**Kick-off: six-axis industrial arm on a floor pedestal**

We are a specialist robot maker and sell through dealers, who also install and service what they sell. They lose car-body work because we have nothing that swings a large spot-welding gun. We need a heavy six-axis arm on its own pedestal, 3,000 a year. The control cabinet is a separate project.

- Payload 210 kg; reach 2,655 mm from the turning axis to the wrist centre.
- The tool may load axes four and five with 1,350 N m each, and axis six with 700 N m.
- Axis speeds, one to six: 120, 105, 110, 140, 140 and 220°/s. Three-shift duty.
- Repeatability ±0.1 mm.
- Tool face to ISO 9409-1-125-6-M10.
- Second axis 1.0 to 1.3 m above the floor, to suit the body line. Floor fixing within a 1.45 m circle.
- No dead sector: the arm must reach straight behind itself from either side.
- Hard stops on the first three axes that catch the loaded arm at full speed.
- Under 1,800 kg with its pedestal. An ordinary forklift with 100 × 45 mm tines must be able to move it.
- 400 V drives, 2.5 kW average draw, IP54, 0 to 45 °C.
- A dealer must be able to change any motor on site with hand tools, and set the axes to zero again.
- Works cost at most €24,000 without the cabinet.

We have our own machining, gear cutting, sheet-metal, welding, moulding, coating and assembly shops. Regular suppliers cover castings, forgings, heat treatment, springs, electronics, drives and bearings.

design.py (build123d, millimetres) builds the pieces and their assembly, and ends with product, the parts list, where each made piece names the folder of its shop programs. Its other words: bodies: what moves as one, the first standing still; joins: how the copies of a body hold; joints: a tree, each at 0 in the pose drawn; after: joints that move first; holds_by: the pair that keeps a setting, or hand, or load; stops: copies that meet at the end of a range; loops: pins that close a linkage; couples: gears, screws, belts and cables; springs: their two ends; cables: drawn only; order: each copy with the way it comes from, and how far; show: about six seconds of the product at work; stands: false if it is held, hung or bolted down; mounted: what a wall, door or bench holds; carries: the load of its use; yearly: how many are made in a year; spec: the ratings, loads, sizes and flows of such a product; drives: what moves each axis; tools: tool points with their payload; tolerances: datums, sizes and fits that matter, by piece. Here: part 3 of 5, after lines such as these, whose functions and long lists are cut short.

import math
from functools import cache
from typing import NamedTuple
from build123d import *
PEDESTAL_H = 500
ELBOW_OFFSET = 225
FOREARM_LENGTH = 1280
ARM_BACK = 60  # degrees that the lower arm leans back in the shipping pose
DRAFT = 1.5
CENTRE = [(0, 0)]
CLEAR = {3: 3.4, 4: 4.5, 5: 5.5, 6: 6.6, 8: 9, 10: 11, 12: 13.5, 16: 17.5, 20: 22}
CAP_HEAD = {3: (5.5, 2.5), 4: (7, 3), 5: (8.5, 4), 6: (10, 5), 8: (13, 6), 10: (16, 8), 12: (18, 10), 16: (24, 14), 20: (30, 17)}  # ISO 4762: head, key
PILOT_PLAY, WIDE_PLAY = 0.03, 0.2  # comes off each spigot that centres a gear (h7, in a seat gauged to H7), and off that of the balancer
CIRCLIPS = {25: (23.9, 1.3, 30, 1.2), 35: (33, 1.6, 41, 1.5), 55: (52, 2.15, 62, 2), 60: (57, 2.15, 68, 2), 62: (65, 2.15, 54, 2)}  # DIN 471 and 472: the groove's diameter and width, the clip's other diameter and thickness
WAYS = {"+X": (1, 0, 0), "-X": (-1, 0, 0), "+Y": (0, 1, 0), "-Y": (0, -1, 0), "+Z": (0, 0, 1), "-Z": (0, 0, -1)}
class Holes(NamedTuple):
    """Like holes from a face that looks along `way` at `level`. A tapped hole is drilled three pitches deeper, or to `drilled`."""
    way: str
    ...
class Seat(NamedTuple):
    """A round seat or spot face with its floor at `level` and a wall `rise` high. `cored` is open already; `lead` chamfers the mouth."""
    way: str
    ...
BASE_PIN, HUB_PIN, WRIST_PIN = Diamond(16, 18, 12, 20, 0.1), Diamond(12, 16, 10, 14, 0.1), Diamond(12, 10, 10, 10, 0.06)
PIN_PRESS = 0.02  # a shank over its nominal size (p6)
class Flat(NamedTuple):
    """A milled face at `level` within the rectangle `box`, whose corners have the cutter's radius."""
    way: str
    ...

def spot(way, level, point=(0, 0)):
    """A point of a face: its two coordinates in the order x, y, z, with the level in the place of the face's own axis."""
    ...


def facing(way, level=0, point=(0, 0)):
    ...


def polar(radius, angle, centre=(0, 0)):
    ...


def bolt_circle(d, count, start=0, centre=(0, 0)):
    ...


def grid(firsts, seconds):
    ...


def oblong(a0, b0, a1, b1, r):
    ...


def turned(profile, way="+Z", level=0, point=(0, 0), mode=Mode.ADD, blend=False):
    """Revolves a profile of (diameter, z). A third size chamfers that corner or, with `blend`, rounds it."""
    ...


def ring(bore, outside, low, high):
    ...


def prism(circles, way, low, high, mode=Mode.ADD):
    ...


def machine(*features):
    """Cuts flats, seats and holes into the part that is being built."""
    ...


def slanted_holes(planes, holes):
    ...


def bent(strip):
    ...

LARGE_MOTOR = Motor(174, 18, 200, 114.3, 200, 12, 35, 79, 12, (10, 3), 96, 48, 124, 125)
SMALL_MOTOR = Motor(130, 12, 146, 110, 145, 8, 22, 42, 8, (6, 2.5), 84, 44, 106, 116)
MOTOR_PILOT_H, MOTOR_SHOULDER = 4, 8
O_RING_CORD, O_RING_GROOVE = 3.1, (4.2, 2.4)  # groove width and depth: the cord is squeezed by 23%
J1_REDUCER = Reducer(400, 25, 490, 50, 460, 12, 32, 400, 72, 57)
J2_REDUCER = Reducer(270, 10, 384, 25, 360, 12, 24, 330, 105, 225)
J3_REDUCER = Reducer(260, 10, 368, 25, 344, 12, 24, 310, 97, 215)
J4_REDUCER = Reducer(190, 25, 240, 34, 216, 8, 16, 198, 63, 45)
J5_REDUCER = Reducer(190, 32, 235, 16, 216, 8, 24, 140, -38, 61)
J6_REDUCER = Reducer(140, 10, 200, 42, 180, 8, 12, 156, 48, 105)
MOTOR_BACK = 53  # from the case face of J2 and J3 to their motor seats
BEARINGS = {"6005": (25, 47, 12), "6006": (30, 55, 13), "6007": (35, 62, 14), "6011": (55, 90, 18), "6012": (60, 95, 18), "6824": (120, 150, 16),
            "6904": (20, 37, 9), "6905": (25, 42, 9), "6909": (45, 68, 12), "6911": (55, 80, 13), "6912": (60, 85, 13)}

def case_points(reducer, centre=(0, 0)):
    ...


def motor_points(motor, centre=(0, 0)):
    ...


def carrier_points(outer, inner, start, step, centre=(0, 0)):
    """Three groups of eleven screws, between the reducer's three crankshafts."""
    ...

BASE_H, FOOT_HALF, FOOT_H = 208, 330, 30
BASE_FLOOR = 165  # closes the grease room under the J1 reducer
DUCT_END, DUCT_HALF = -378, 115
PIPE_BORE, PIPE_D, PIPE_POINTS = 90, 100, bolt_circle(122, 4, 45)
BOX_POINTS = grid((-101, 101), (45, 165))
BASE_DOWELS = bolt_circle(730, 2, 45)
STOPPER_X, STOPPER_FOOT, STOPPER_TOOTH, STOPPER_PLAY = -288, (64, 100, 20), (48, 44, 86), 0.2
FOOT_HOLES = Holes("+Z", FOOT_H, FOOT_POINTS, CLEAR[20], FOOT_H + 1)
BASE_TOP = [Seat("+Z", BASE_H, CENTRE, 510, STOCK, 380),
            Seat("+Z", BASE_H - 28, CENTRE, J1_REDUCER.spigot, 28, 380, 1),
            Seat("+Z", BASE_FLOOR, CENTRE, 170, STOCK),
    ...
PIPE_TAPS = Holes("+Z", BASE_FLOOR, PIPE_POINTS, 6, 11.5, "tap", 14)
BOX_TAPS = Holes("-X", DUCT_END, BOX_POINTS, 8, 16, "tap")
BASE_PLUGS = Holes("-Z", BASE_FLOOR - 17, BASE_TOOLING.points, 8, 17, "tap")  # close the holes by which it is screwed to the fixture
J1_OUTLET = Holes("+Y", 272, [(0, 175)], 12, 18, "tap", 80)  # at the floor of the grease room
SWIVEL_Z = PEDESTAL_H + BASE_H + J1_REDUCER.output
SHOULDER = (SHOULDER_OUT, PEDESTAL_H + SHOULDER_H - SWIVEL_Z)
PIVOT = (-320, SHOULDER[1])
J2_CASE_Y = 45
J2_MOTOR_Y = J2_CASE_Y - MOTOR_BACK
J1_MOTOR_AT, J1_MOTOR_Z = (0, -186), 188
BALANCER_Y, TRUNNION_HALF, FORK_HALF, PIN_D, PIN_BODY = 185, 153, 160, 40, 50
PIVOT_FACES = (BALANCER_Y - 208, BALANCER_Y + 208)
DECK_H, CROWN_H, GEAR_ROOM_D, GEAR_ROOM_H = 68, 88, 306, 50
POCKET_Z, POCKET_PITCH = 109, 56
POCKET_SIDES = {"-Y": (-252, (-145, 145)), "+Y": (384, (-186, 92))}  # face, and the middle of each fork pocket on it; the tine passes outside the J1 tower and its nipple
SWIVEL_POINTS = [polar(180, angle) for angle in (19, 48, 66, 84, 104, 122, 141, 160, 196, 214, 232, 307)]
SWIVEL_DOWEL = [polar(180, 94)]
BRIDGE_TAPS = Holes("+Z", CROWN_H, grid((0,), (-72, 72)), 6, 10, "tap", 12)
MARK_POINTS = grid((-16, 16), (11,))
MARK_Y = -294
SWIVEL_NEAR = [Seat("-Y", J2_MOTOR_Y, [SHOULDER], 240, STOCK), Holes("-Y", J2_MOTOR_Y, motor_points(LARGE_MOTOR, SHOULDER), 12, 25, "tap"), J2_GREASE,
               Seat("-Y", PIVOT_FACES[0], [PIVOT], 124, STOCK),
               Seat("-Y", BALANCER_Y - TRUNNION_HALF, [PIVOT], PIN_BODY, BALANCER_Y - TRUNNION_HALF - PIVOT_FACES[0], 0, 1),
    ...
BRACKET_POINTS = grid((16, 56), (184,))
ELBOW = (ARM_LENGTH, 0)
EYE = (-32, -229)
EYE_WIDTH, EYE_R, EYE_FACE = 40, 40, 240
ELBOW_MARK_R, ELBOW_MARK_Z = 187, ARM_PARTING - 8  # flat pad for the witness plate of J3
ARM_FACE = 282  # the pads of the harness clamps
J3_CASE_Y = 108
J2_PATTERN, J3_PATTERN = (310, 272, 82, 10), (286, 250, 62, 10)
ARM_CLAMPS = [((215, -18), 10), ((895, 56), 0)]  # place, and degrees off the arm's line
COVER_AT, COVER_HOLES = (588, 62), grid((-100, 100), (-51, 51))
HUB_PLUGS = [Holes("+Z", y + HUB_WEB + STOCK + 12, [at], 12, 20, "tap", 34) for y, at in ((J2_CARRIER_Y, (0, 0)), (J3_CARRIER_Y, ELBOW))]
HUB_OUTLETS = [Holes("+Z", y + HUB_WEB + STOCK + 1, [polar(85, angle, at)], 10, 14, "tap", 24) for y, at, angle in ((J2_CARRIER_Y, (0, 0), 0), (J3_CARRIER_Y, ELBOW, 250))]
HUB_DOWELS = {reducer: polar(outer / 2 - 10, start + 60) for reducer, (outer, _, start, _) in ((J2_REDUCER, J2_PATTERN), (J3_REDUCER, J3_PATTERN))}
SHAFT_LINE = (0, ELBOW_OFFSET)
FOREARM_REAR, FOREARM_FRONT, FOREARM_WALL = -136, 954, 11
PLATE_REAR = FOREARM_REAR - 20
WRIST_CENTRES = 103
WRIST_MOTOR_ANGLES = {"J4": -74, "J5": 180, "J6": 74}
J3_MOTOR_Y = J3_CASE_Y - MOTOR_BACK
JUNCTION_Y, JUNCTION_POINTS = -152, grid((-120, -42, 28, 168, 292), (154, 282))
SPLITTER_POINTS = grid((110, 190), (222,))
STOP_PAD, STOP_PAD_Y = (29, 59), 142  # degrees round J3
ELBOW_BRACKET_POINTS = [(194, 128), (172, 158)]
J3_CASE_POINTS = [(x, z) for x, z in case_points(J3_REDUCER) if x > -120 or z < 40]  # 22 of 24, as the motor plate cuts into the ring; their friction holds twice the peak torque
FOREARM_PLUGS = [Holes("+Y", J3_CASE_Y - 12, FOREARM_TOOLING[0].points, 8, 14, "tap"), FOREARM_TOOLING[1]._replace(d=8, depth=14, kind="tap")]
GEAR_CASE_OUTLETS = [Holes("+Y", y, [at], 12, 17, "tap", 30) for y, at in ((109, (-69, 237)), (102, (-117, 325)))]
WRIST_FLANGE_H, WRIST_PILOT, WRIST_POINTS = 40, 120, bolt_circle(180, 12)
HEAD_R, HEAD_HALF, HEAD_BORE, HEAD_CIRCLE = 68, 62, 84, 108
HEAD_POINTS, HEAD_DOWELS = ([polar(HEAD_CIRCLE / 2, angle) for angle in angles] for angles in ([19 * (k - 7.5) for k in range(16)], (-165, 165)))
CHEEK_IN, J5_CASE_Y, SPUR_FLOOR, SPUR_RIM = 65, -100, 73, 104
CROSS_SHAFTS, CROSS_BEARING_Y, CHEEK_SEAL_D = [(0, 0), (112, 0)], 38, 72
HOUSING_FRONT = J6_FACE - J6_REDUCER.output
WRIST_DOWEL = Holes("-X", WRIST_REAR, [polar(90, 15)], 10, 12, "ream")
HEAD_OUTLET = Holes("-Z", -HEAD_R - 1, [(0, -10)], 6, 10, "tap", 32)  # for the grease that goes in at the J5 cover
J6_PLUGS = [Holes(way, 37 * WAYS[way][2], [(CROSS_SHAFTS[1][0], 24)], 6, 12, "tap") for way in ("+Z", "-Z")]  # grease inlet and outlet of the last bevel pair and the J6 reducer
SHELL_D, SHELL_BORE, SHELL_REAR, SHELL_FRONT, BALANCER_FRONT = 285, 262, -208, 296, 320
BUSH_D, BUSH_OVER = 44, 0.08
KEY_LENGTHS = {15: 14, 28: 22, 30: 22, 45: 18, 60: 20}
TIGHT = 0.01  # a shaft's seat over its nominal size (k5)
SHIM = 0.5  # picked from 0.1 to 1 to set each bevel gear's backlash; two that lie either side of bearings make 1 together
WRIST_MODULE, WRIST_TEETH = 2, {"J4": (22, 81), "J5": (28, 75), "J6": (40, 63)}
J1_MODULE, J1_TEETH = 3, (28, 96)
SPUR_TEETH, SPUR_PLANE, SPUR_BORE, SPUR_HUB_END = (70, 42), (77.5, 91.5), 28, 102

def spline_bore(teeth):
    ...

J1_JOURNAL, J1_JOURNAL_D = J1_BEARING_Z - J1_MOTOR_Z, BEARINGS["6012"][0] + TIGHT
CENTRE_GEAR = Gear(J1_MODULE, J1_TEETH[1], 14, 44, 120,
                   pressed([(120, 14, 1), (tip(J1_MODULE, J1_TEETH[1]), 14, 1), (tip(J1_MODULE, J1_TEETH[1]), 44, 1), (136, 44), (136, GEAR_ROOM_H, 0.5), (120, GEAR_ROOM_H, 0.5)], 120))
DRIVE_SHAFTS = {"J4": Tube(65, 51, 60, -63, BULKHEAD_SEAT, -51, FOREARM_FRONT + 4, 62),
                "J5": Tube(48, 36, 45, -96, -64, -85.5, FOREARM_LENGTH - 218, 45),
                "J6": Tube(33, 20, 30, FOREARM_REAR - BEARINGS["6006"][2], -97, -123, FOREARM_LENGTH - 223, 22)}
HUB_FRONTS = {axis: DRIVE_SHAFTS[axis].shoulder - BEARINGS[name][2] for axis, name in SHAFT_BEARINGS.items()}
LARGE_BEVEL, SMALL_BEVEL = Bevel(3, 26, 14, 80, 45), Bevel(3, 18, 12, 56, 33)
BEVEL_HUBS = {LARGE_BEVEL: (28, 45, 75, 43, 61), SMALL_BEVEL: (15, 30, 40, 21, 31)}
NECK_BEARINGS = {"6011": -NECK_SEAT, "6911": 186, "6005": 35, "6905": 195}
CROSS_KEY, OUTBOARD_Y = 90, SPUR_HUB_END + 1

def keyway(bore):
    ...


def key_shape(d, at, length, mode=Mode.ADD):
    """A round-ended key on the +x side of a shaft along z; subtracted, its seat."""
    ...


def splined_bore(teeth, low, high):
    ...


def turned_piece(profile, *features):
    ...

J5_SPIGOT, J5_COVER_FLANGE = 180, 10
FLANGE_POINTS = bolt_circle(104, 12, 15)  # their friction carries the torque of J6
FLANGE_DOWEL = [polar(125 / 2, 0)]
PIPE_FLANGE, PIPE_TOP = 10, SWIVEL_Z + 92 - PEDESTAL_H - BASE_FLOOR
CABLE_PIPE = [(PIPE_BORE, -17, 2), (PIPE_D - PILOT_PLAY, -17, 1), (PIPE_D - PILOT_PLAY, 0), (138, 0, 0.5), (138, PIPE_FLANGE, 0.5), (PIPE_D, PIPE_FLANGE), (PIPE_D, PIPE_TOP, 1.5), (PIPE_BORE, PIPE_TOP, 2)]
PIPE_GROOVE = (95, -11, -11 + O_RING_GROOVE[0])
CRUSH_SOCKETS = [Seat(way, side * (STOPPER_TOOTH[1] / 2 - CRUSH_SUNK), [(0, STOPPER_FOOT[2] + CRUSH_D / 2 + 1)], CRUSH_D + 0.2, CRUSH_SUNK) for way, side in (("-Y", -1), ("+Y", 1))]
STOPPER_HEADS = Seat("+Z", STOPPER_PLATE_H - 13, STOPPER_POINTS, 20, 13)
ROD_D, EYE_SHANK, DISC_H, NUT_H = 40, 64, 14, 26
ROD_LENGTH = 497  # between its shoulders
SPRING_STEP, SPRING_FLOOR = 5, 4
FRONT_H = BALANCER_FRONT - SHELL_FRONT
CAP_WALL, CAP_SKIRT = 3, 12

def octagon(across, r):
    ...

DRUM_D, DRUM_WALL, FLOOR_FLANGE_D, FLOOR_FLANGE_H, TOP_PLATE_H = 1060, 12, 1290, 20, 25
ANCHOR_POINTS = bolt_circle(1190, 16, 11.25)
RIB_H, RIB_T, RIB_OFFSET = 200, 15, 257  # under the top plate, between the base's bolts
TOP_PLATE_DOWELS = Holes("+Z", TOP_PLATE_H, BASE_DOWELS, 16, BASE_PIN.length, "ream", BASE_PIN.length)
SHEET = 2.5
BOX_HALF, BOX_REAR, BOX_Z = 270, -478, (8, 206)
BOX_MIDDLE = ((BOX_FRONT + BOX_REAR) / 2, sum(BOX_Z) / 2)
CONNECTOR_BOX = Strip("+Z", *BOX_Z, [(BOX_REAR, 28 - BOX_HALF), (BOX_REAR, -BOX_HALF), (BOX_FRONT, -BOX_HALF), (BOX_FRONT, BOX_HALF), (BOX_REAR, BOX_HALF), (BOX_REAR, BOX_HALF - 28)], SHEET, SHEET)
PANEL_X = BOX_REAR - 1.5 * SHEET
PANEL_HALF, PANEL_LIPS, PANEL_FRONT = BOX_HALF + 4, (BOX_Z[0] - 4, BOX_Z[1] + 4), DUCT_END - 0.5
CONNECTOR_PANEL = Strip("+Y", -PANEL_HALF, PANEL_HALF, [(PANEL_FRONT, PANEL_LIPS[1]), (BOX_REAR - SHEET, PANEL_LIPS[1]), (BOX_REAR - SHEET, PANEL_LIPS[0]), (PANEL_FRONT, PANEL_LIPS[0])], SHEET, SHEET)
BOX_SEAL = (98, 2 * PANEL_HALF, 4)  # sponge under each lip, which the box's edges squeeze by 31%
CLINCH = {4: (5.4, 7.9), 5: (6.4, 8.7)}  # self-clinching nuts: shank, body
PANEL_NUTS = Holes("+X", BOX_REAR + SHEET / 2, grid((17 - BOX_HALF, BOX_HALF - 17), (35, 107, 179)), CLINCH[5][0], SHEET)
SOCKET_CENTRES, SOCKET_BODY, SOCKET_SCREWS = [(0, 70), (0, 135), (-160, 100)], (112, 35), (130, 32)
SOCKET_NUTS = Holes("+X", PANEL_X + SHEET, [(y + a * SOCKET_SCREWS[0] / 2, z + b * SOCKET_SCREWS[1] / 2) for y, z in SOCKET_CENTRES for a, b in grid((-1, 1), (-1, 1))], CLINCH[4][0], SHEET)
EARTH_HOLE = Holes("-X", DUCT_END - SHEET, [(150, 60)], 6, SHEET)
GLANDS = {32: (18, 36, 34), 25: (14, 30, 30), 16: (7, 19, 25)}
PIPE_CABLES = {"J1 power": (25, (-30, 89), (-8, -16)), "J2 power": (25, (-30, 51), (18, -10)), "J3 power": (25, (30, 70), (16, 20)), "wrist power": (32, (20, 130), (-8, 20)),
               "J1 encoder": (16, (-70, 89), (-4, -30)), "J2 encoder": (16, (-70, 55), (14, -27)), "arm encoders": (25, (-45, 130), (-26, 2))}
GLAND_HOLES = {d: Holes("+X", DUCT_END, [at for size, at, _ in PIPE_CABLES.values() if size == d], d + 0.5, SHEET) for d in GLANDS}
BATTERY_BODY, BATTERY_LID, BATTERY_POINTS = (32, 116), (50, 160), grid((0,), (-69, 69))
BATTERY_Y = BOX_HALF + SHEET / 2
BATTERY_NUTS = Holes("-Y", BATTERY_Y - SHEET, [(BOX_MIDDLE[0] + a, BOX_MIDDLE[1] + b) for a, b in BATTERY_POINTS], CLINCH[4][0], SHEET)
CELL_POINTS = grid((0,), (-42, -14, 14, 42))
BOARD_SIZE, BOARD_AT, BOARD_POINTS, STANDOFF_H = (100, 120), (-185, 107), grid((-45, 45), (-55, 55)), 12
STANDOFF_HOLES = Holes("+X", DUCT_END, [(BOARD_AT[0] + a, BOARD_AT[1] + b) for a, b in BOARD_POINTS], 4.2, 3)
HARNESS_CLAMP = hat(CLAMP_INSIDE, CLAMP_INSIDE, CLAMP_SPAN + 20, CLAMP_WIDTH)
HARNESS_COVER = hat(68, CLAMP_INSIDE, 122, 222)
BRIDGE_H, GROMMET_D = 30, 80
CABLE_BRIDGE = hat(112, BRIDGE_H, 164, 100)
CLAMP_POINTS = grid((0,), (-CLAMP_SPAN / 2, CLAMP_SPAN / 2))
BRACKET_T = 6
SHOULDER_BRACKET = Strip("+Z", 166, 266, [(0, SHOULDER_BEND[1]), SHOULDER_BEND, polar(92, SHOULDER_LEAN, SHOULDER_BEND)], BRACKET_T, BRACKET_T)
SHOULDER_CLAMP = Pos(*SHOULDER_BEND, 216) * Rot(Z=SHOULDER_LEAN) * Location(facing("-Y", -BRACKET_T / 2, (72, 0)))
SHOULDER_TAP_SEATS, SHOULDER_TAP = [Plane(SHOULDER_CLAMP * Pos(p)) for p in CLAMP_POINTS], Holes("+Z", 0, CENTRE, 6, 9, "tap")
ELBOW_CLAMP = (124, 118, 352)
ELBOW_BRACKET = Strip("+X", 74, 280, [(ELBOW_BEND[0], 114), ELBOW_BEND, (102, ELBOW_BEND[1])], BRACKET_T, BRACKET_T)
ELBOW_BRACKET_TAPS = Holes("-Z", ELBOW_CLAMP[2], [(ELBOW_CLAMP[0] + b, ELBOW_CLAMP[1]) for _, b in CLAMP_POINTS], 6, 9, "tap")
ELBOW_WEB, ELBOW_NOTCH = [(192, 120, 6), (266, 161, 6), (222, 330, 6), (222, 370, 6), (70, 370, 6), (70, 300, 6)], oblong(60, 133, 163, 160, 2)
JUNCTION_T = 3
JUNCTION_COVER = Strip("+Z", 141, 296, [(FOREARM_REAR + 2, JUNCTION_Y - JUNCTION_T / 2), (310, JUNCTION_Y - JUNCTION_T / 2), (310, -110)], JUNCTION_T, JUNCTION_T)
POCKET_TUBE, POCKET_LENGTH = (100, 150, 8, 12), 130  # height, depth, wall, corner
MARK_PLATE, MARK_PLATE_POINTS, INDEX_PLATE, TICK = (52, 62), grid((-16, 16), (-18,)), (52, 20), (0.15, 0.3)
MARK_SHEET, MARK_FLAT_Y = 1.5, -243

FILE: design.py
WITNESS_PLATE = (8, 8)  # a pair on each of J2 to J6, glued on while the arm stands in the mastering fixture


def make_connector_box():
    with BuildPart() as box:
        bent(CONNECTOR_BOX)
        with BuildSketch(Plane.XZ.offset(-BOX_HALF)):
            with Locations(BOX_MIDDLE):
                RectangleRounded(BATTERY_BODY[0] + 1, BATTERY_BODY[1] + 1, 2)
        extrude(amount=SHEET, both=True, mode=Mode.SUBTRACT)
        machine(Holes("+X", DUCT_END, BOX_POINTS, CLEAR[8], 3), STANDOFF_HOLES, PANEL_NUTS, BATTERY_NUTS, EARTH_HOLE, *GLAND_HOLES.values())
    return box.part


def make_connector_panel():
    with BuildPart() as panel:
        bent(CONNECTOR_PANEL)
        with BuildSketch(Plane.YZ.offset(PANEL_X)):
            with Locations(SOCKET_CENTRES):
                RectangleRounded(*SOCKET_BODY, 2)
        extrude(amount=SHEET, mode=Mode.SUBTRACT)
        machine(Holes("-X", PANEL_X, PANEL_NUTS.points, CLEAR[5], 3), SOCKET_NUTS)
    return panel.part


def make_encoder_board():
    with BuildPart() as board:
        with BuildSketch():
            Rectangle(*BOARD_SIZE)
            with Locations(BOARD_POINTS):
                Circle(1.6, mode=Mode.SUBTRACT)
        extrude(amount=1.6)
    return board.part


def make_harness_clamp():
    with BuildPart() as clamp:
        bent(HARNESS_CLAMP)
        with Locations(CLAMP_POINTS):
            Hole(CLEAR[6] / 2)
    return clamp.part


def make_harness_cover():
    with BuildPart() as cover:
        bent(HARNESS_COVER)
        with Locations(COVER_HOLES):
            Hole(CLEAR[6] / 2)
    return cover.part


def make_cable_bridge():
    with BuildPart() as bridge:
        bent(CABLE_BRIDGE)
        Hole(GROMMET_D / 2)
        with Locations(BRIDGE_TAPS.points):
            Hole(CLEAR[6] / 2)
    return bridge.part


def make_shoulder_bracket():
    with BuildPart() as bracket:
        bent(SHOULDER_BRACKET)
        machine(Holes("-Y", POCKET_SIDES["+Y"][0], BRACKET_POINTS, CLEAR[8], BRACKET_T))
        slanted_holes(SHOULDER_TAP_SEATS, SHOULDER_TAP)
    return bracket.part


def make_elbow_bracket():
    with BuildPart() as bracket:
        bent(ELBOW_BRACKET)
        prism(ELBOW_WEB, "+Y", 100, 150, Mode.INTERSECT)
        prism(ELBOW_NOTCH, "+Z", 100, 380, Mode.SUBTRACT)
        machine(Holes("-Y", STOP_PAD_Y, ELBOW_BRACKET_POINTS, CLEAR[8], BRACKET_T), ELBOW_BRACKET_TAPS)
    return bracket.part


def make_junction_cover():
    with BuildPart() as cover:
        bent(JUNCTION_COVER)
        machine(Holes("+Y", JUNCTION_Y, JUNCTION_POINTS, CLEAR[6], JUNCTION_T))
    return cover.part


POCKET_POINTS = grid((-POCKET_PITCH / 2, POCKET_PITCH / 2), (0,))
POCKET_HOLES = [Holes("+Z", POCKET_TUBE[1], POCKET_POINTS, 32, POCKET_TUBE[2] + 1), Holes("-Z", 0, POCKET_POINTS, CLEAR[16], POCKET_TUBE[2] + 1)]
POCKET_WINDOW = Flat("+Z", POCKET_TUBE[1] - POCKET_TUBE[2] - 1, (-POCKET_PITCH / 2 - 10, -16, POCKET_PITCH / 2 + 10, 16), POCKET_TUBE[2] + 1, 20)  # joins the two outer holes


def make_fork_pocket():
    height, depth, wall, corner = POCKET_TUBE
    with BuildPart() as pocket:
        with BuildSketch(Plane.YZ):
            with Locations((0, depth / 2)):
                RectangleRounded(height, depth, corner)
                RectangleRounded(height - 2 * wall, depth - 2 * wall, corner - wall, mode=Mode.SUBTRACT)
        extrude(amount=POCKET_LENGTH / 2, both=True)
        machine(*POCKET_HOLES, POCKET_WINDOW)
    return pocket.part


def zero_mark(size, points):
    """A plate with the engraved line by which an axis is set to zero."""
    with BuildPart() as plate:
        with BuildSketch():
            RectangleRounded(*size, 1.5)
            for point in points:
                with Locations(point):
                    Circle(CLEAR[5] / 2, mode=Mode.SUBTRACT)
        extrude(amount=MARK_SHEET)
        with BuildSketch(Plane.XY.offset(MARK_SHEET)):
            Rectangle(TICK[0], size[1] - 4)
        extrude(amount=-TICK[1], mode=Mode.SUBTRACT)
    return plate.part


def make_zero_plate():
    return zero_mark(MARK_PLATE, MARK_PLATE_POINTS)


def make_index_plate():
    return zero_mark(INDEX_PLATE, [(x, 0) for x, _ in MARK_POINTS])


def make_witness_plate():
    return zero_mark(WITNESS_PLATE, [])


# ---------------------------------------------------------------- bought units and standard parts
def o_ring_groove(bore, level=0, up=1):
    width, depth = O_RING_GROOVE
    turned(ring(bore, bore + 2 * width, level, level + up * depth), mode=Mode.SUBTRACT)


def plain_holes(*sets):
    """Holes of a bought unit, at their full diameter all the way."""
    machine(*(holes._replace(kind="drill") for holes in sets))


def motor_sockets(motor):
    """Power and brake, then encoder: place on the motor's +x side, and diameter."""
    return [((-0.1 * motor.square, motor.length - 26), 0.16 * motor.square), ((0.11 * motor.square, motor.length - 26), 0.12 * motor.square)]


SOCKET_H = 30
BRAKE_ROOM = (48, 12)  # from the motor's rear end


def cap_taps(motor):
    return Holes("+Z", motor.length, bolt_circle(motor.cap_circle, 4, 45), 4, 10, "tap")


def shaft_tap(motor):
    return Holes("-Z", -motor.shaft_end, CENTRE, motor.end_screw, 2.5 * motor.end_screw, "tap")


def make_motor_stator(motor):
    half, stack = motor.square / 2, (motor.flange + 22, motor.length - 46)
    with BuildPart() as stator:
        with BuildSketch():
            Rectangle(motor.square, motor.square)
            Circle(0.65 * motor.square, mode=Mode.INTERSECT)
        extrude(amount=motor.flange)
        turned([(0, -MOTOR_PILOT_H), (motor.pilot - PILOT_PLAY, -MOTOR_PILOT_H, 0.5), (motor.pilot - PILOT_PLAY, 0), (0, 0)])
        for across, low, high in ((0, motor.flange, stack[0]), (4, *stack), (0, stack[1], motor.length - CAP_SKIRT - 0.5), (9, motor.length - CAP_SKIRT - 0.5, motor.length)):
            prism(octagon(motor.square - across, 8), "+Z", low, high)
        for at, d in motor_sockets(motor):
            turned([(0, 0), (d - 4, 0), (d - 4, 12), (d, 12), (d, SOCKET_H, 2), (0, SOCKET_H)], "+X", half, at)
        journal, brake = motor.shaft + 6.06, [motor.length - z for z in BRAKE_ROOM]
        turned([(0, -MOTOR_PILOT_H), (journal, -MOTOR_PILOT_H), (journal, stack[0] - 0.1), (1.1 * half + 2, stack[0] - 0.1), (1.1 * half + 2, stack[1] - 11.9), (journal, stack[1] - 11.9), (journal, brake[0]),
                (1.3 * half, brake[0]), (1.3 * half, brake[1]), (journal, brake[1]), (journal, motor.length), (0, motor.length)], mode=Mode.SUBTRACT)
        o_ring_groove(motor.o_ring)
        plain_holes(Holes("+Z", motor.flange, motor_points(motor), CLEAR[motor.screw], motor.flange), cap_taps(motor))
    return stator.part


def make_motor_rotor(motor):
    journal, magnets, low, high = motor.shaft + 6, 0.55 * motor.square, motor.flange + 22, motor.length - 58
    with BuildPart() as rotor:
        turned([(0, -motor.shaft_end), (motor.shaft - 0.02, -motor.shaft_end, 1), (motor.shaft - 0.02, -MOTOR_SHOULDER), (journal, -MOTOR_SHOULDER), (journal, low), (magnets, low), (magnets, high), (journal, high),
                (journal, motor.length - 1), (10, motor.length - 1), (10, motor.length + 15), (0, motor.length + 15)])
        key_shape(motor.shaft, -(motor.shaft_end + MOTOR_SHOULDER) / 2, motor.shaft_end - MOTOR_SHOULDER - 6)
        plain_holes(shaft_tap(motor))
    return rotor.part

def make_motor_brake(motor):
    return turned_piece(ring(motor.shaft + 6.4, 0.65 * motor.square, *(motor.length - z for z in BRAKE_ROOM)))


def make_motor_encoder(motor):
    return turned_piece([(10.2, motor.length), (motor.dome - 18, motor.length), (motor.dome - 18, motor.length + 24, 2), (0, motor.length + 24), (0, motor.length + 16), (10.2, motor.length + 16)])


RUNNING = 0.1  # between the parts of a reducer
J1_CARRIER_TAPS = Holes("+Z", J1_REDUCER.output, SWIVEL_POINTS, 16, 28, "tap")
J4_CARRIER_TAPS = Holes("+Z", J4_REDUCER.output, WRIST_POINTS, 10, 19, "tap")
J6_CARRIER_TAPS = Holes("+Z", J6_REDUCER.output, FLANGE_POINTS, 10, 20, "tap")
ARM_CARRIER_TAPS = {J2_REDUCER: Holes("+Z", J2_REDUCER.output, carrier_points(*J2_PATTERN), 12, 22, "tap"), J3_REDUCER: Holes("+Z", J3_REDUCER.output, carrier_points(*J3_PATTERN), 12, 22, "tap")}
J5_CARRIER_TOP, J6_HEADS = 22, 36
SEAL_CAP = (22, 7)  # closes the bore of the J6 carrier, through which an anvil backs the input shaft while its bevel gear is pressed on
CARRIER_O_RINGS = {J1_REDUCER: 315, J2_REDUCER: 240, J3_REDUCER: 220, J4_REDUCER: 130, J5_REDUCER: 122}
CASE_O_RINGS = {J1_REDUCER: 420, J2_REDUCER: 290, J3_REDUCER: 270, J4_REDUCER: 195, J5_REDUCER: 195, J6_REDUCER: 150}


def reducer_case(reducer, rest, head_level=0):
    """Spigot and bolted flange; `rest` goes on from the flange's top edge, round to the bore."""
    spigot, points = reducer.spigot - PILOT_PLAY, [(-x, z) for x, z in J3_CASE_POINTS] if reducer is J3_REDUCER else case_points(reducer)
    with BuildPart() as case:
        turned([(spigot, -reducer.spigot_h, 1), (spigot, 0), (reducer.flange, 0, 1), (reducer.flange, reducer.flange_h), *rest])
        o_ring_groove(CASE_O_RINGS[reducer])
        plain_holes(Holes("+Z", reducer.flange_h, points, CLEAR[reducer.screw], reducer.flange_h))
        if head_level:
            machine(Seat("+Z", head_level, points, CAP_HEAD[reducer.screw][0] + 1, 40))
    return case.part


ZERO_PLATE_Z = 40
ZERO_PLATE_TAPS = Holes("-Y", MARK_FLAT_Y, [(x, ZERO_PLATE_Z + z) for x, z in MARK_PLATE_POINTS], 5, 8, "tap")


def make_j1_reducer_case():
    with BuildPart() as case:
        add(reducer_case(J1_REDUCER, [(432, 50), (432, 66, 1), (402, 66), (402, 34), (340, 34), (340, -10), (370, -10), (370, -25)]))
        split(bisect_by=Plane.XZ.offset(-MARK_FLAT_Y), keep=Keep.BOTTOM)
        plain_holes(ZERO_PLATE_TAPS)
    return case.part


def make_j1_reducer_carrier():
    top, pilot = J1_REDUCER.output, GEAR_ROOM_D - PILOT_PLAY
    with BuildPart() as carrier:
        turned([(120 + RUNNING, -24), (368, -24), (368, -10 - RUNNING), (340 - RUNNING, -10 - RUNNING), (340 - RUNNING, 34 + RUNNING), (J1_REDUCER.carrier, 34 + RUNNING), (J1_REDUCER.carrier, top, 1),
                (pilot, top), (pilot, top + 6, 1), (132 + RUNNING, top + 6), (132 + RUNNING, 60 + RUNNING), (152, 60 + RUNNING), (152, 40 - RUNNING), (120 + RUNNING, 40 - RUNNING)])
        o_ring_groove(CARRIER_O_RINGS[J1_REDUCER], top, -1)
        plain_holes(J1_CARRIER_TAPS, Holes("+Z", top, SWIVEL_DOWEL, HUB_PIN.head, 16))
    return carrier.part


def make_j1_reducer_input():
    shoulder, top = J1_REDUCER.output + CENTRE_GEAR.low, J1_REDUCER.output + GEAR_ROOM_H + BEARINGS["6824"][2]
    with BuildPart() as sleeve:
        turned([(104, 0), (120, 0), (120, 40), (150, 40), (150, 60), (132, 60), (132, shoulder), (120 + TIGHT, shoulder), (120 + TIGHT, top, 0.5), (104, top)])
        key_shape(120, shoulder + 16, 28)
    return sleeve.part


def make_arm_reducer_case(reducer):
    step = reducer.output - 30
    return reducer_case(reducer, [(reducer.circle - 22, reducer.flange_h), (reducer.circle - 22, step, 2), (230, step), (230, 8), (250, 8), (250, -reducer.spigot_h)])


def make_arm_reducer_carrier(reducer):
    step = reducer.output - 30 + RUNNING
    with BuildPart() as carrier:
        turned([(60 + RUNNING, -6), (248, -6), (248, 8 - RUNNING), (230 - RUNNING, 8 - RUNNING), (230 - RUNNING, step), (reducer.carrier - PILOT_PLAY, step), (reducer.carrier - PILOT_PLAY, reducer.output, 1),
                (60 + RUNNING, reducer.output)])
        o_ring_groove(CARRIER_O_RINGS[reducer], reducer.output, -1)
        plain_holes(ARM_CARRIER_TAPS[reducer], Holes("+Z", reducer.output, [HUB_DOWELS[reducer]], HUB_PIN.head, 16))
    return carrier.part


def make_arm_reducer_input():
    """Comes loose with the reducer; it is screwed to the motor's shaft, and goes in and out with the motor."""
    rear, seat = MOTOR_SHOULDER - MOTOR_BACK, LARGE_MOTOR.shaft_end + 1 - MOTOR_BACK
    with BuildPart() as gear:
        turned([(LARGE_MOTOR.shaft, rear, 1), (60, rear, 1), (60, 70, 1), (46, 70), (46, seat), (LARGE_MOTOR.shaft, seat)])
        keyway(LARGE_MOTOR.shaft)
    return gear.part


def make_j4_reducer_case():
    return reducer_case(J4_REDUCER, [(230, 61), (199, 61), (199, 36), (160, 36), (160, -12), (176, -12), (176, -25)], J4_REDUCER.flange_h)


def make_j4_reducer_carrier():
    top, pilot = J4_REDUCER.output, WRIST_PILOT - PILOT_PLAY
    with BuildPart() as carrier:
        turned([(76 + RUNNING, -24), (174, -24), (174, -12 - RUNNING), (160 - RUNNING, -12 - RUNNING), (160 - RUNNING, 36 + RUNNING), (J4_REDUCER.carrier, 36 + RUNNING), (J4_REDUCER.carrier, top, 1),
                (pilot, top), (pilot, top + 4, 0.5), (60 + RUNNING, top + 4), (60 + RUNNING, 28 + RUNNING), (88, 28 + RUNNING), (88, 12 - RUNNING), (76 + RUNNING, 12 - RUNNING)])
        o_ring_groove(CARRIER_O_RINGS[J4_REDUCER], top, -1)
        plain_holes(J4_CARRIER_TAPS, Holes("+Z", top, WRIST_DOWEL.points, WRIST_PIN.shank, WRIST_PIN.length))
    return carrier.part


def make_j4_reducer_input():
    teeth = DRIVE_SHAFTS["J4"].teeth
    with BuildPart() as sleeve:
        turned([(spline_bore(teeth), -20, 1), (76, -20), (76, 12), (86, 12), (86, 28), (56, 28), (56, 8), (spline_bore(teeth), 8)])
        splined_bore(teeth, -20, 8)
    return sleeve.part


def make_j5_reducer_case():
    with BuildPart() as case:
        add(reducer_case(J5_REDUCER, [(J5_SPIGOT - PILOT_PLAY, 16), (J5_SPIGOT - PILOT_PLAY, 21, 1), (140 + RUNNING, 21), (140 + RUNNING, 8), (164, 8), (164, -20), (140 + RUNNING, -20), (140 + RUNNING, -32)]))
        o_ring_groove(CASE_O_RINGS[J5_REDUCER], J5_REDUCER.flange_h, -1)
    return case.part


def make_j5_reducer_carrier():
    face, pilot = J5_REDUCER.output, HEAD_BORE - PILOT_PLAY
    with BuildPart() as carrier:
        turned([(48, face - 4), (pilot, face - 4, 0.5), (pilot, face), (J5_REDUCER.carrier, face, 1), (J5_REDUCER.carrier, -20 + RUNNING), (162, -20 + RUNNING), (162, 8 - RUNNING), (J5_REDUCER.carrier, 8 - RUNNING),
                (J5_REDUCER.carrier, J5_CARRIER_TOP), (20, J5_CARRIER_TOP), (20, 12 + RUNNING), (50, 12 + RUNNING), (50, -RUNNING), (40 + RUNNING, -RUNNING), (40 + RUNNING, -23), (48, -23)])
        o_ring_groove(CARRIER_O_RINGS[J5_REDUCER], face)
        plain_holes(Holes("+Z", J5_CARRIER_TOP, HEAD_POINTS, CLEAR[10], J5_CARRIER_TOP - face), Holes("-Z", face, HEAD_DOWELS, WRIST_PIN.shank, WRIST_PIN.length))
    return carrier.part


def make_j5_reducer_input():
    d, _, *levels = BEVEL_HUBS[LARGE_BEVEL]
    hub, end, key_at = (z + J5_CASE_Y for z in levels)
    with BuildPart() as shaft:
        turned([(0, end), (d + TIGHT, end, 0.5), (d + TIGHT, hub + SHIM), (40, hub + SHIM), (40, 0), (48, 0), (48, 12), (0, 12)])
        key_shape(d, key_at, KEY_LENGTHS[d], Mode.SUBTRACT)
    return shaft.part


def make_j6_reducer_case():
    with BuildPart() as case:
        add(reducer_case(J6_REDUCER, [(198, 57), (158, 57), (158, 22), (110, 22), (110, 0), (126, 0), (126, -10)], J6_HEADS))
        turned([(202, 14), (202, 34), (193, 30), (193, 18)], mode=Mode.SUBTRACT)
    return case.part


def make_j6_reducer_carrier():
    top = J6_REDUCER.output
    with BuildPart() as carrier:
        turned([(22 + RUNNING, -9), (124, -9), (124, -RUNNING), (110 - RUNNING, -RUNNING), (110 - RUNNING, 22 + RUNNING), (J6_REDUCER.carrier, 22 + RUNNING), (J6_REDUCER.carrier, top, 1), (70, top, 0.5), (70, top - 5),
                (SEAL_CAP[0], top - 5, 0.5), (SEAL_CAP[0], 26 + RUNNING), (32, 26 + RUNNING), (32, 14 - RUNNING), (22 + RUNNING, 14 - RUNNING)])
        plain_holes(J6_CARRIER_TAPS, Holes("+Z", top, FLANGE_DOWEL, WRIST_PIN.shank, WRIST_PIN.length))
    return carrier.part


def make_j6_reducer_input():
    d, _, *levels = BEVEL_HUBS[SMALL_BEVEL]
    hub, end, key_at = (z + CROSS_SHAFTS[1][0] - HOUSING_FRONT for z in levels)
    with BuildPart() as shaft:
        turned([(0, end), (d + TIGHT, end, 0.5), (d + TIGHT, hub + SHIM), (22, hub + SHIM), (22, 14), (30, 14), (30, 26), (0, 26)])
        key_shape(d, key_at, KEY_LENGTHS[d], Mode.SUBTRACT)
    return shaft.part


def ball_track(name, play=0):
    bore, outside, width = BEARINGS[name]
    return [(bore + share * (outside - bore) + play, along * width) for share, along in ((0.3, 0.3), (0.2, 0.45), (0.2, 0.55), (0.3, 0.7))]


def make_inner_ring(name):
    (bore, _, width), track = BEARINGS[name], ball_track(name)
    return turned_piece([(bore, 0, 0.5), (track[0][0], 0), *track, (track[0][0], width), (bore, width, 0.5)])


def make_outer_ring(name):
    """With the balls and seals, which stand back from its faces."""
    (bore, outside, width), track = BEARINGS[name], ball_track(name, 0.06)
    race, land = track[0][0], outside - 0.3 * (outside - bore)
    return turned_piece([(race, 0.5), (land, 0.5), (land, 0), (outside, 0, 0.5), (outside, width, 0.5), (land, width), (land, width - 0.5), (race, width - 0.5), *track[::-1]])


def make_ring(bore, outside, width):
    return turned_piece(ring(bore, outside, 0, width))


def make_lip_seal(bore, outside, width):
    """Its rubber case is 0.3 over the seat, its lip 0.6 under the shaft."""
    return turned_piece([(bore + 0.6, 0), (outside + 0.3, 0), (outside + 0.3, width), (outside - 3, width), (outside - 3, 2), (bore + 3, 2), (bore + 3, width - 1), (bore - 0.6, width - 1), (bore - 0.6, width - 3)])


def make_seal_cap(d, width):
    """A cup of 1 mm sheet, 0.2 over its seat, which goes in bottom first."""
    return turned_piece([(0, -width), (d + 0.2, -width, 0.8), (d + 0.2, 0), (d - 1.8, 0), (d - 1.8, 1 - width, 0.3), (0, 1 - width)])


def make_circlip(size):
    groove, _, other, width = CIRCLIPS[size]
    bore, outside = sorted((groove, other))
    with BuildPart() as clip:
        turned(ring(bore, outside, 0, width))
        Box(outside, 10, 3 * width, align=(Align.MIN, Align.CENTER, Align.CENTER), mode=Mode.SUBTRACT)
    return clip.part


def make_o_ring(bore):
    with BuildPart() as o_ring:
        Torus((bore + O_RING_CORD) / 2, O_RING_CORD / 2)
    return o_ring.part


def make_key(d):
    with BuildPart() as key:
        key_shape(d, 0, KEY_LENGTHS[d])
    return key.part


@cache
def make_cap_screw(d, length):
    head, key = CAP_HEAD[d]
    with BuildPart() as screw:
        turned([(0, -length), (d, -length, min(0.6, 0.12 * d)), (d, 0), (head, 0), (head, d, 0.1 * d), (0, d)])
        with BuildSketch(Plane.XY.offset(d)):
            RegularPolygon(key / 2, 6, major_radius=False)
        extrude(amount=-0.55 * d, mode=Mode.SUBTRACT)
    return screw.part


def make_nut(d, across, height):
    with BuildPart() as nut:
        with BuildSketch():
            RegularPolygon(across / 2, 6, major_radius=False)
        extrude(amount=height)
        bevel = min(0.07 * across, height / 4)
        turned([(d, 0), (1.16 * across, 0, bevel), (1.16 * across, height, bevel), (d, height)], mode=Mode.INTERSECT)
    return nut.part


def make_pin(d, length):
    return turned_piece([(0, 0), (d, 0, 0.6), (d, length, 0.6), (0, length)])


def make_diamond_pin(size):
    head = size.head - size.play
    with BuildPart() as pin:
        turned([(0, 0), (head, 0), (head, size.height, size.head / 8), (0, size.height)])
        with BuildSketch():
            half = [(size.head / 3, 0), (size.head / 10, head / 2), (-size.head / 10, head / 2)]
            Polygon(*half, *((-x, -y) for x, y in half), align=None)
        extrude(amount=size.height, mode=Mode.INTERSECT)
        turned([(0, -size.length), (size.shank + PIN_PRESS, -size.length, 0.6), (size.shank + PIN_PRESS, 0), (0, 0)])
    return pin.part


def make_grease_nipple():
    with BuildPart() as nipple:
        with BuildSketch():
            RegularPolygon(5.5, 6, major_radius=False)
        extrude(amount=4)
        turned([(0, -7), (10, -7, 0.6), (10, 0), (5, 4), (5, 7), (6.5, 9), (4, 12), (0, 12)])
    return nipple.part


J2_BUFFER, J3_BUFFER = (36, 20, 8), (25, 13, 6)  # diameter, height, stud


def make_buffer(d, height, stud):
    return turned_piece([(0, -10), (stud, -10, 0.6), (stud, 0), (d, 0), (d, height, 3), (0, height)])


def make_pivot_bush():
    return turned_piece([(PIN_D, -14), (BUSH_D + BUSH_OVER, -14, 0.5), (BUSH_D + BUSH_OVER, 0), (53, 0), (53, 2), (PIN_D, 2, 0.5)])


def make_plug(d):
    with BuildPart() as plug:
        turned([(0, -d), (d, -d, 0.6), (d, 0), (0, 0)])
        with BuildSketch():
            RegularPolygon(d / 4, 6, major_radius=False)
        extrude(amount=-0.39 * d, mode=Mode.SUBTRACT)
    return plug.part


def make_clinch_nut(d):
    shank, body = CLINCH[d]
    return turned_piece([(d, -0.9), (shank, -0.9), (shank, 0), (body, 0), (body, 2), (d, 2)])


GLAND_THREAD, LOCKNUT_H = 10, 6


def make_gland(d):
    cable, across, height = GLANDS[d]
    with BuildPart() as gland:
        add(make_nut(d, across, 5))
        turned([(cable, -GLAND_THREAD), (d, -GLAND_THREAD, 0.6), (d, 8), (across, 8), (across, height, 0.1 * across), (cable, height)])
    return gland.part


def make_pipe_bush():
    with BuildPart() as bush:
        turned([(PIPE_BORE - 6, -16), (PIPE_BORE + 0.08, -16), (PIPE_BORE + 0.08, 0), (PIPE_D - 1, 0), (PIPE_D - 1, 5, 2), (PIPE_BORE - 6, 5, 4)], blend=True)
    return bush.part


def make_cable_grommet():
    with BuildPart() as grommet:
        turned([(0, -8), (GROMMET_D + 4, -8, 3), (GROMMET_D + 4, 0), (GROMMET_D, 0), (GROMMET_D, SHEET), (GROMMET_D + 8, SHEET), (GROMMET_D + 8, 8, 1), (0, 8)])
        plain_holes(*(Holes("+Z", 8, [at], GLANDS[size][0], 16) for size, _, at in PIPE_CABLES.values()))
    return grommet.part


def make_box_seal():
    with BuildPart() as seal:
        Box(*BOX_SEAL, align=(Align.CENTER, Align.CENTER, Align.MIN))
    return seal.part


SOCKET_DEPTH = 20


def make_base_socket():
    with BuildPart() as socket:
        with BuildSketch():
            RectangleRounded(SOCKET_SCREWS[0] + 11, SOCKET_SCREWS[1] + 11, 4)
            with GridLocations(*SOCKET_SCREWS, 2, 2):
                Circle(CLEAR[4] / 2, mode=Mode.SUBTRACT)
        extrude(amount=4)
        with BuildSketch(Plane.XY.offset(-SOCKET_DEPTH)):
            RectangleRounded(SOCKET_BODY[0] - 1, SOCKET_BODY[1] - 1, 3)
        extrude(amount=SOCKET_DEPTH + 28)
        with BuildSketch(Plane.XY.offset(28)):
            RectangleRounded(SOCKET_BODY[0] - 7, SOCKET_BODY[1] - 7, 2)
        extrude(amount=-14, mode=Mode.SUBTRACT)
    return socket.part


CELL, HOLDER_FLANGE = (26.2, 50), 3  # IEC R14
GASKET_H, GASKET_GAP = 1, 0.8


def make_battery_lid(height=HOLDER_FLANGE):
    with BuildPart() as lid:
        with BuildSketch():
            RectangleRounded(*BATTERY_LID, 5)
            with Locations(BATTERY_POINTS):
                Circle(CLEAR[4] / 2, mode=Mode.SUBTRACT)
        extrude(amount=height)
    return lid.part


def make_battery_gasket():
    with BuildPart() as gasket:
        add(make_battery_lid(GASKET_H))
        with BuildSketch():
            RectangleRounded(BATTERY_BODY[0] + 1, BATTERY_BODY[1] + 1, 3)
        extrude(amount=GASKET_H, mode=Mode.SUBTRACT)
    return gasket.part


def make_battery_holder():
    with BuildPart() as holder:
        add(make_battery_lid())
        with BuildSketch():
            RectangleRounded(*BATTERY_BODY, 3)
        extrude(amount=-CELL[1])
        machine(Seat("+Z", HOLDER_FLANGE - CELL[1], CELL_POINTS, CELL[0] + 0.4, CELL[1]))
    return holder.part


SPLITTER, SPLITTER_Y = (76, 180, 216, 264), (-110, -150)  # the harness plugs into it, and branches there
BRANCHES = {"J3": (14, 150, -121), "J4": (10, 110, -121), "J5": (10, 130, -131), "J6": (10, 92, -131)}  # power cable, and where it leaves
ENCODER_CABLE, ENCODER_BESIDE, SLEEVE_H = 6, 14, 12


def make_harness_splitter():
    with BuildPart() as splitter:
        prism(oblong(*SPLITTER, 6), "-Y", *SPLITTER_Y)
        for d, x, y in BRANCHES.values():
            for size, at in ((d, (x, y)), (ENCODER_CABLE, (x, y - ENCODER_BESIDE))):
                turned([(size, 0), (size + 3.6, 0), (size + 2, SLEEVE_H), (size, SLEEVE_H)], "-Z", SPLITTER[1], at)  # moulded strain relief
        machine(Seat("-Y", SPLITTER_Y[0] - 8, SPLITTER_POINTS, 10, 40))
        plain_holes(Holes("+Y", SPLITTER_Y[0], SPLITTER_POINTS, CLEAR[5], 9))
    return splitter.part


# ---------------------------------------------------------------- where the pieces stand
def at_face(frame, way, level=0, point=(0, 0), turn=0):
    return frame * Location(facing(way, level, point)) * Rot(Z=turn)


def seated(frame, holes, above=0):
    """A place for each hole's screw, whose head bears so far above the holes' face."""
    return [at_face(frame, holes.way, holes.level, point) * Pos(Z=above) for point in holes.points]


def clocked(frame, holes, centre=(0, 0), which=-1):
    """The place of a diamond pin with its shank in one of the holes, and its waist toward the `centre` of the pilot or the round dowel."""
    at = spot(holes.way, holes.level, holes.points[which])
    return frame * Location(Plane(at, x_dir=at - spot(holes.way, holes.level, centre), z_dir=WAYS[holes.way]))


def second_pin(frame, holes):
    return clocked(frame, holes, holes.points[0])


def meshing(direction, pinion, wheel, wheel_turn=0):
    """How far a pinion is turned to mesh, if it stands in this direction from its wheel."""
    return direction + 180 + 180 / pinion + (direction - wheel_turn) * wheel / pinion


BASE, SWIVEL = Pos(Z=PEDESTAL_H), Pos(Z=SWIVEL_Z)
ARM = at_face(SWIVEL, "+Y", 0, SHOULDER, -90 - ARM_BACK)
FOREARM = Pos((ARM * Pos(*ELBOW)).position)
SHAFTS = at_face(FOREARM, "+X", 0, SHAFT_LINE)
WRIST = FOREARM * Pos(FOREARM_LENGTH, 0, ELBOW_OFFSET)
CASES = {"J1": BASE * Pos(Z=BASE_H), "J2": at_face(SWIVEL, "+Y", J2_CASE_Y, SHOULDER, 180), "J3": at_face(FOREARM, "+Y", J3_CASE_Y, turn=180),
         "J4": SHAFTS * Pos(Z=FOREARM_FRONT), "J5": at_face(WRIST, "-Y", J5_CASE_Y), "J6": at_face(WRIST, "+X", HOUSING_FRONT)}
REDUCERS = dict(zip(CASES, (J1_REDUCER, J2_REDUCER, J3_REDUCER, J4_REDUCER, J5_REDUCER, J6_REDUCER)))
MOTORS = {"J1": at_face(SWIVEL, "+Z", J1_MOTOR_Z, J1_MOTOR_AT, 180), "J2": at_face(SWIVEL, "-Y", J2_MOTOR_Y, SHOULDER, 180), "J3": at_face(FOREARM, "-Y", J3_MOTOR_Y, turn=180),
          **{axis: at_face(FOREARM, "-X", PLATE_REAR, polar(WRIST_CENTRES, angle, SHAFT_LINE), 180) for axis, angle in WRIST_MOTOR_ANGLES.items()}}
ROTORS = {**MOTORS, "J1": MOTORS["J1"] * Rot(Z=180 + meshing(-90, *J1_TEETH)),
          **{axis: MOTORS[axis] * Rot(Z=180 - meshing(angle, *WRIST_TEETH[axis])) for axis, angle in WRIST_MOTOR_ANGLES.items()}}
MOTOR_LINKS = dict(zip(MOTORS, ("swivel", "swivel", "forearm", "forearm", "forearm", "forearm")))
CASE_LINKS = dict(zip(CASES, ("base", "swivel", "forearm", "forearm", "hand", "hand")))
MOTOR_SIZES = {"Large": (LARGE_MOTOR, ("J1", "J2", "J3")), "Small": (SMALL_MOTOR, ("J4", "J5", "J6"))}
PINION_WASHERS = {"Large": (13.5, 44, 4), "Small": (8.4, 27, 4)}
HALF_TOOTH = 180 / SMALL_BEVEL.teeth
CROSS_TURNS = (HALF_TOOTH, meshing(0, *SPUR_TEETH[::-1], HALF_TOOTH))
CROSS = [at_face(WRIST, "+Y", 0, point, turn) for point, turn in zip(CROSS_SHAFTS, CROSS_TURNS)]
CROSS_BODIES, CROSS_LINKS = ("first cross shaft", "second cross shaft"), ("wrist", "hand")
J5_INPUT_TURN, J6_INPUT_TURN = 180 / LARGE_BEVEL.teeth, HALF_TOOTH - CROSS_TURNS[1]
REARWARD = at_face(WRIST, "-X")
J5_BEVEL_AT, J6_BEVEL_AT = at_face(WRIST, "-Y", turn=J5_INPUT_TURN), at_face(WRIST, "+X", CROSS_SHAFTS[1][0], turn=J6_INPUT_TURN)
SPUR_COVER_AT = at_face(WRIST, "+Y", SPUR_RIM)
FLANGE = CASES["J6"] * Pos(Z=J6_REDUCER.output)
J5_COVER_AT = CASES["J5"] * Pos(Z=J5_REDUCER.flange_h)
PLATE = SHAFTS * Pos(Z=PLATE_REAR)
PIVOT_AT, EYE_AT = at_face(SWIVEL, "+Y", BALANCER_Y, PIVOT).position, (ARM * Pos(*EYE, BALANCER_Y)).position
BALANCER = Location(Plane(PIVOT_AT, x_dir=Vector(0, 1, 0).cross(EYE_AT - PIVOT_AT), z_dir=EYE_AT - PIVOT_AT))
DISC_Z = (EYE_AT - PIVOT_AT).length - EYE_SHANK - ROD_LENGTH
SPRING_SEAT = SHELL_FRONT + SPRING_FLOOR
SPRING_FITTED = SPRING_SEAT - DISC_Z
ROD, FRONT = BALANCER * Pos(Z=DISC_Z), BALANCER * Pos(Z=SHELL_FRONT)
GUIDE = FRONT * Pos(Z=FRONT_H)
ROD_END = ROD * Pos(Z=ROD_LENGTH + EYE_SHANK) * Location(Plane.ZX)
PIVOT_PINS = [at_face(SWIVEL, way, level, PIVOT) for way, level in zip(("-Y", "+Y"), PIVOT_FACES)]
EYE_PIN_AT = at_face(ARM, "+Z", EYE_FACE, EYE)
POCKETS = [at_face(SWIVEL, way, level, (x, POCKET_Z)) for way, (level, middles) in POCKET_SIDES.items() for x in middles]
CLAMPS = [("swivel", SWIVEL * SHOULDER_CLAMP), *(("lower arm", at_face(ARM, "+Z", ARM_FACE, at, angle)) for at, angle in ARM_CLAMPS),
          ("forearm", FOREARM * Pos(ELBOW_CLAMP) * Location(facing("-Z")) * Rot(Z=90))]
COVER = at_face(ARM, "+Z", ARM_FACE, COVER_AT)
BATTERY = at_face(BASE, "+Y", BATTERY_Y + GASKET_GAP, BOX_MIDDLE)
BOARD = at_face(BASE, "-X", DUCT_END - STANDOFF_H, BOARD_AT)
STOPPER = BASE * Pos(STOPPER_X, 0, BASE_H - STOPPER_FOOT[2] - STOPPER_PLAY)
PIPE, BRIDGE = BASE * Pos(Z=BASE_FLOOR), SWIVEL * Pos(Z=CROWN_H)
O_RING_UP, O_RING_DOWN = Pos(Z=O_RING_GROOVE[1] / 2), Pos(Z=-O_RING_GROOVE[1] / 2)


def on(body, *places):
    return [(body, place) for place in places]


def motor_places(size):
    motor, axes = MOTOR_SIZES[size]
    fixed = lambda places: [(MOTOR_LINKS[axis], place) for axis in axes for place in places(MOTORS[axis])]
    turning = lambda places: [(f"{axis} rotor", place) for axis in axes for place in places(ROTORS[axis])]
    return {**{f"{size} motor {part}": fixed(lambda at: [at]) for part in ("stator", "brake", "encoder")},
            f"{size} motor rotor": turning(lambda at: [at]),
            f"{size} motor O-ring": fixed(lambda at: [at * O_RING_UP]),
            f"{size} motor screw": fixed(lambda at: [at * Pos(*p, motor.flange) for p in motor_points(motor)]),
            f"{size} encoder cap": fixed(lambda at: [at * Pos(Z=motor.length)]),
            f"{size} cap screw": fixed(lambda at: seated(at, cap_taps(motor), CAP_WALL)),
            f"{size} pinion washer": turning(lambda at: seated(at, shaft_tap(motor), 1)),
            f"{size} pinion screw": turning(lambda at: seated(at, shaft_tap(motor), 1 + PINION_WASHERS[size][2]))}


def taps(features, d, which=0, kind="tap"):
    return [f for f in features if isinstance(f, Holes) and f.kind == kind and f.d == d][which]


# Each bearing: the body of its inner ring, that of its outer ring, and its place
BEARING_PLACES = {"6824": [("centre gear", "swivel", SWIVEL * Pos(Z=GEAR_ROOM_H))],
                  "6012": [("J1 rotor", "swivel", MOTORS["J1"] * Pos(Z=J1_JOURNAL))],
                  "6912": [("J4 shaft", "forearm", SHAFTS * Pos(Z=HUB_FRONTS["J4"]))],
                  "6909": [("J5 shaft", "J4 shaft", SHAFTS * Pos(Z=HUB_FRONTS["J5"]))],
                  "6006": [("J6 shaft", "J5 shaft", SHAFTS * Pos(Z=HUB_FRONTS["J6"])), ("J6 shaft", "forearm", SHAFTS * Pos(Z=DRIVE_SHAFTS["J6"].rear))],
                  **{name: [("J5 shaft", "wrist", REARWARD * Pos(Z=NECK_BEARINGS[name]))] for name in ("6011", "6911")},
                  **{name: [("J6 shaft", "J5 shaft", REARWARD * Pos(Z=NECK_BEARINGS[name]))] for name in ("6005", "6905")},
                  "6007": [(body, link, at * Pos(Z=CROSS_BEARING_Y)) for body, link, at in zip(CROSS_BODIES, CROSS_LINKS, CROSS)],
                  "6904": [(body, "hand", at * Pos(Z=OUTBOARD_Y)) for body, at in zip(CROSS_BODIES, CROSS)]}


def along(body, frame, *heights):
    return [(body, frame * Pos(Z=z)) for z in heights]


def on_cross_shafts(*heights):
    return [place for body, at in zip(CROSS_BODIES, CROSS) for place in along(body, at, *heights)]


def on_rim(frame, d, z, angle, taper=0):
    return frame * Rot(Z=angle) * Pos(d / 2, 0, z) * Rot(Y=-taper) * Location(facing("+X"))


# The two lines of a pair stand in line when the lower arm is upright and the forearm and wrist are straight and level
WITNESS_PLACES = [("swivel", on_rim(CASES["J2"], J2_REDUCER.circle - 22, 68, 180)), ("lower arm", on_rim(CASES["J2"], J2_REDUCER.carrier - PILOT_PLAY, 80, 180 - ARM_BACK)),
                  ("forearm", on_rim(CASES["J3"], J3_REDUCER.flange, 20, 0)), ("lower arm", on_rim(CASES["J3"], 2 * ELBOW_MARK_R - 0.35, ELBOW_MARK_Z - J3_CASE_Y, -ARM_BACK, -DRAFT)),
                  ("forearm", on_rim(CASES["J4"], 232.2, 55, 90, 10.5)), ("wrist", on_rim(CASES["J4"], 215, 68, 90)),
                  ("wrist", on_rim(REARWARD, 114, 95, 0)), ("hand", on_rim(at_face(WRIST, "+Y"), 173.5, 75, 180, DRAFT)),
                  ("hand", on_rim(CASES["J6"], 198.7, 52, 90, 3.8)), ("flange", on_rim(CASES["J6"], 196, 63, 90))]
CARRIER_LINKS = dict(zip(CASES, ("swivel", "lower arm", "lower arm", "wrist", "wrist")))

# For each piece, the body and the place of every copy
PLACES = {
    "Floor flange": on("base", Pos()),
    "Drum half": on("base", *(Pos(Z=FLOOR_FLANGE_H) * Rot(Z=turn) for turn in (0, 180))),
    "Top plate": on("base", Pos(Z=PEDESTAL_H - TOP_PLATE_H)),
    "Pedestal rib": on("base", *(Rot(Z=turn) * Location(facing("-Y", RIB_T / 2 - RIB_OFFSET, (0, PEDESTAL_H - TOP_PLATE_H))) for turn in (0, 180))),
    "Anchor stud": on("base", *(Pos(p) for p in ANCHOR_POINTS)),
    "Anchor nut": on("base", *(Pos(*p, FLOOR_FLANGE_H) for p in ANCHOR_POINTS)),
    "Base": on("base", BASE),
    "Base screw": on("base", *seated(BASE, FOOT_HOLES)),
    "Base dowel": on("base", BASE * Pos(*BASE_DOWELS[0], -BASE_PIN.length), *seated(BASE, taps(BASE_TOP, 16, kind="ream"), -20)),
    "Base diamond pin": on("base", second_pin(BASE * Pos(Z=-TOP_PLATE_H), TOP_PLATE_DOWELS)),

    "Grease plug": on("lower arm", *(seated(ARM, holes)[0] for holes in HUB_PLUGS)),
    "Vent plug": on("lower arm", *(seated(ARM, holes, -1)[0] for holes in HUB_OUTLETS)),
    "Outlet plug": on("base", *seated(BASE, J1_OUTLET, -1)) + on("forearm", *(seated(FOREARM, holes, -1)[0] for holes in GEAR_CASE_OUTLETS)),
    "Tooling plug": on("base", *seated(BASE, BASE_PLUGS, -1)) + on("forearm", *(place for holes in FOREARM_PLUGS for place in seated(FOREARM, holes))),
    "Port plug": on("wrist", *seated(WRIST, HEAD_OUTLET, -1)) + on("hand", *(seated(WRIST, holes, -1)[0] for holes in J6_PLUGS)),
    "Pipe O-ring": on("base", BASE * Pos(Z=BASE_FLOOR + sum(PIPE_GROOVE[1:]) / 2)),
    "Cable pipe": on("base", PIPE),
    "Pipe bush": on("base", at_face(PIPE, "-Z", CABLE_PIPE[0][1]), PIPE * Pos(Z=PIPE_TOP)),
    "Pipe screw": on("base", *seated(BASE, PIPE_TAPS, PIPE_FLANGE)),
    "Stopper": on("stopper", STOPPER),
    "Crush tube": on("stopper", *(seated(STOPPER, socket)[0] for socket in CRUSH_SOCKETS)),
    "Stopper plate": on("base", CASES["J1"]),
    "Stopper screw": on("base", *seated(CASES["J1"], STOPPER_HEADS)),
    "Connector box": on("base", BASE),
    "Box screw": on("base", *seated(BASE, BOX_TAPS, SHEET)),
    "Earth stud": on("base", *seated(BASE, EARTH_HOLE, -SHEET)),
    "Earth washer": on("base", *seated(BASE, EARTH_HOLE)),
    "Earth nut": on("base", *seated(BASE, EARTH_HOLE, 1.6)),
    "Panel nut": on("base", *seated(BASE, PANEL_NUTS)),
    "Socket nut": on("base", *seated(BASE, SOCKET_NUTS)),
    "Lid nut": on("base", *seated(BASE, BATTERY_NUTS)),
    **{f"Gland M{d}": on("base", *seated(BASE, holes)) for d, holes in GLAND_HOLES.items()},
    **{f"Gland nut M{d}": on("base", *seated(BASE, holes, -SHEET - LOCKNUT_H)) for d, holes in GLAND_HOLES.items()},
    "Box seal": on("base", *(at_face(BASE, way, lip, (PANEL_FRONT - BOX_SEAL[0] / 2, 0)) * Pos(Z=SHEET / 2) for way, lip in zip(("+Z", "-Z"), PANEL_LIPS))),
    "Connector panel": on("base", BASE),
    "Panel screw": on("base", *(at_face(BASE, "-X", PANEL_X, p) for p in PANEL_NUTS.points)),
    **{name: on("base", at_face(BASE, "-X", PANEL_X, p)) for name, p in zip(("Base socket", "Wrist socket", "Signal socket"), SOCKET_CENTRES)},
    "Socket screw": on("base", *(at_face(BASE, "-X", PANEL_X - 4, p) for p in SOCKET_NUTS.points)),
    "Battery holder": on("base", BATTERY),
    "Backup cell": on("base", *(BATTERY * Pos(*p, HOLDER_FLANGE - CELL[1]) for p in CELL_POINTS)),
    "Battery gasket": on("base", BATTERY * Pos(Z=-GASKET_H), BATTERY * Pos(Z=HOLDER_FLANGE)),
    "Battery lid": on("base", BATTERY * Pos(Z=HOLDER_FLANGE + GASKET_GAP)),
    "Lid screw": on("base", *(BATTERY * Pos(*p, 2 * HOLDER_FLANGE + GASKET_GAP) for p in BATTERY_POINTS)),
    "Standoff": on("base", *(BOARD * Pos(*p, -STANDOFF_H) for p in BOARD_POINTS)),
    "Encoder board": on("base", BOARD),
    "Board screw": on("base", *(BOARD * Pos(*p, 1.6) for p in BOARD_POINTS)),
    "Zero plate": on("base", at_face(CASES["J1"], "-Y", MARK_FLAT_Y, (0, ZERO_PLATE_Z))),
    "Index plate": on("swivel", at_face(SWIVEL, "-Y", MARK_Y, (0, MARK_POINTS[0][1]))),
    "Mark screw": on("base", *seated(CASES["J1"], ZERO_PLATE_TAPS, MARK_SHEET)) + on("swivel", *seated(SWIVEL, taps(SWIVEL_NEAR, 5), MARK_SHEET)),
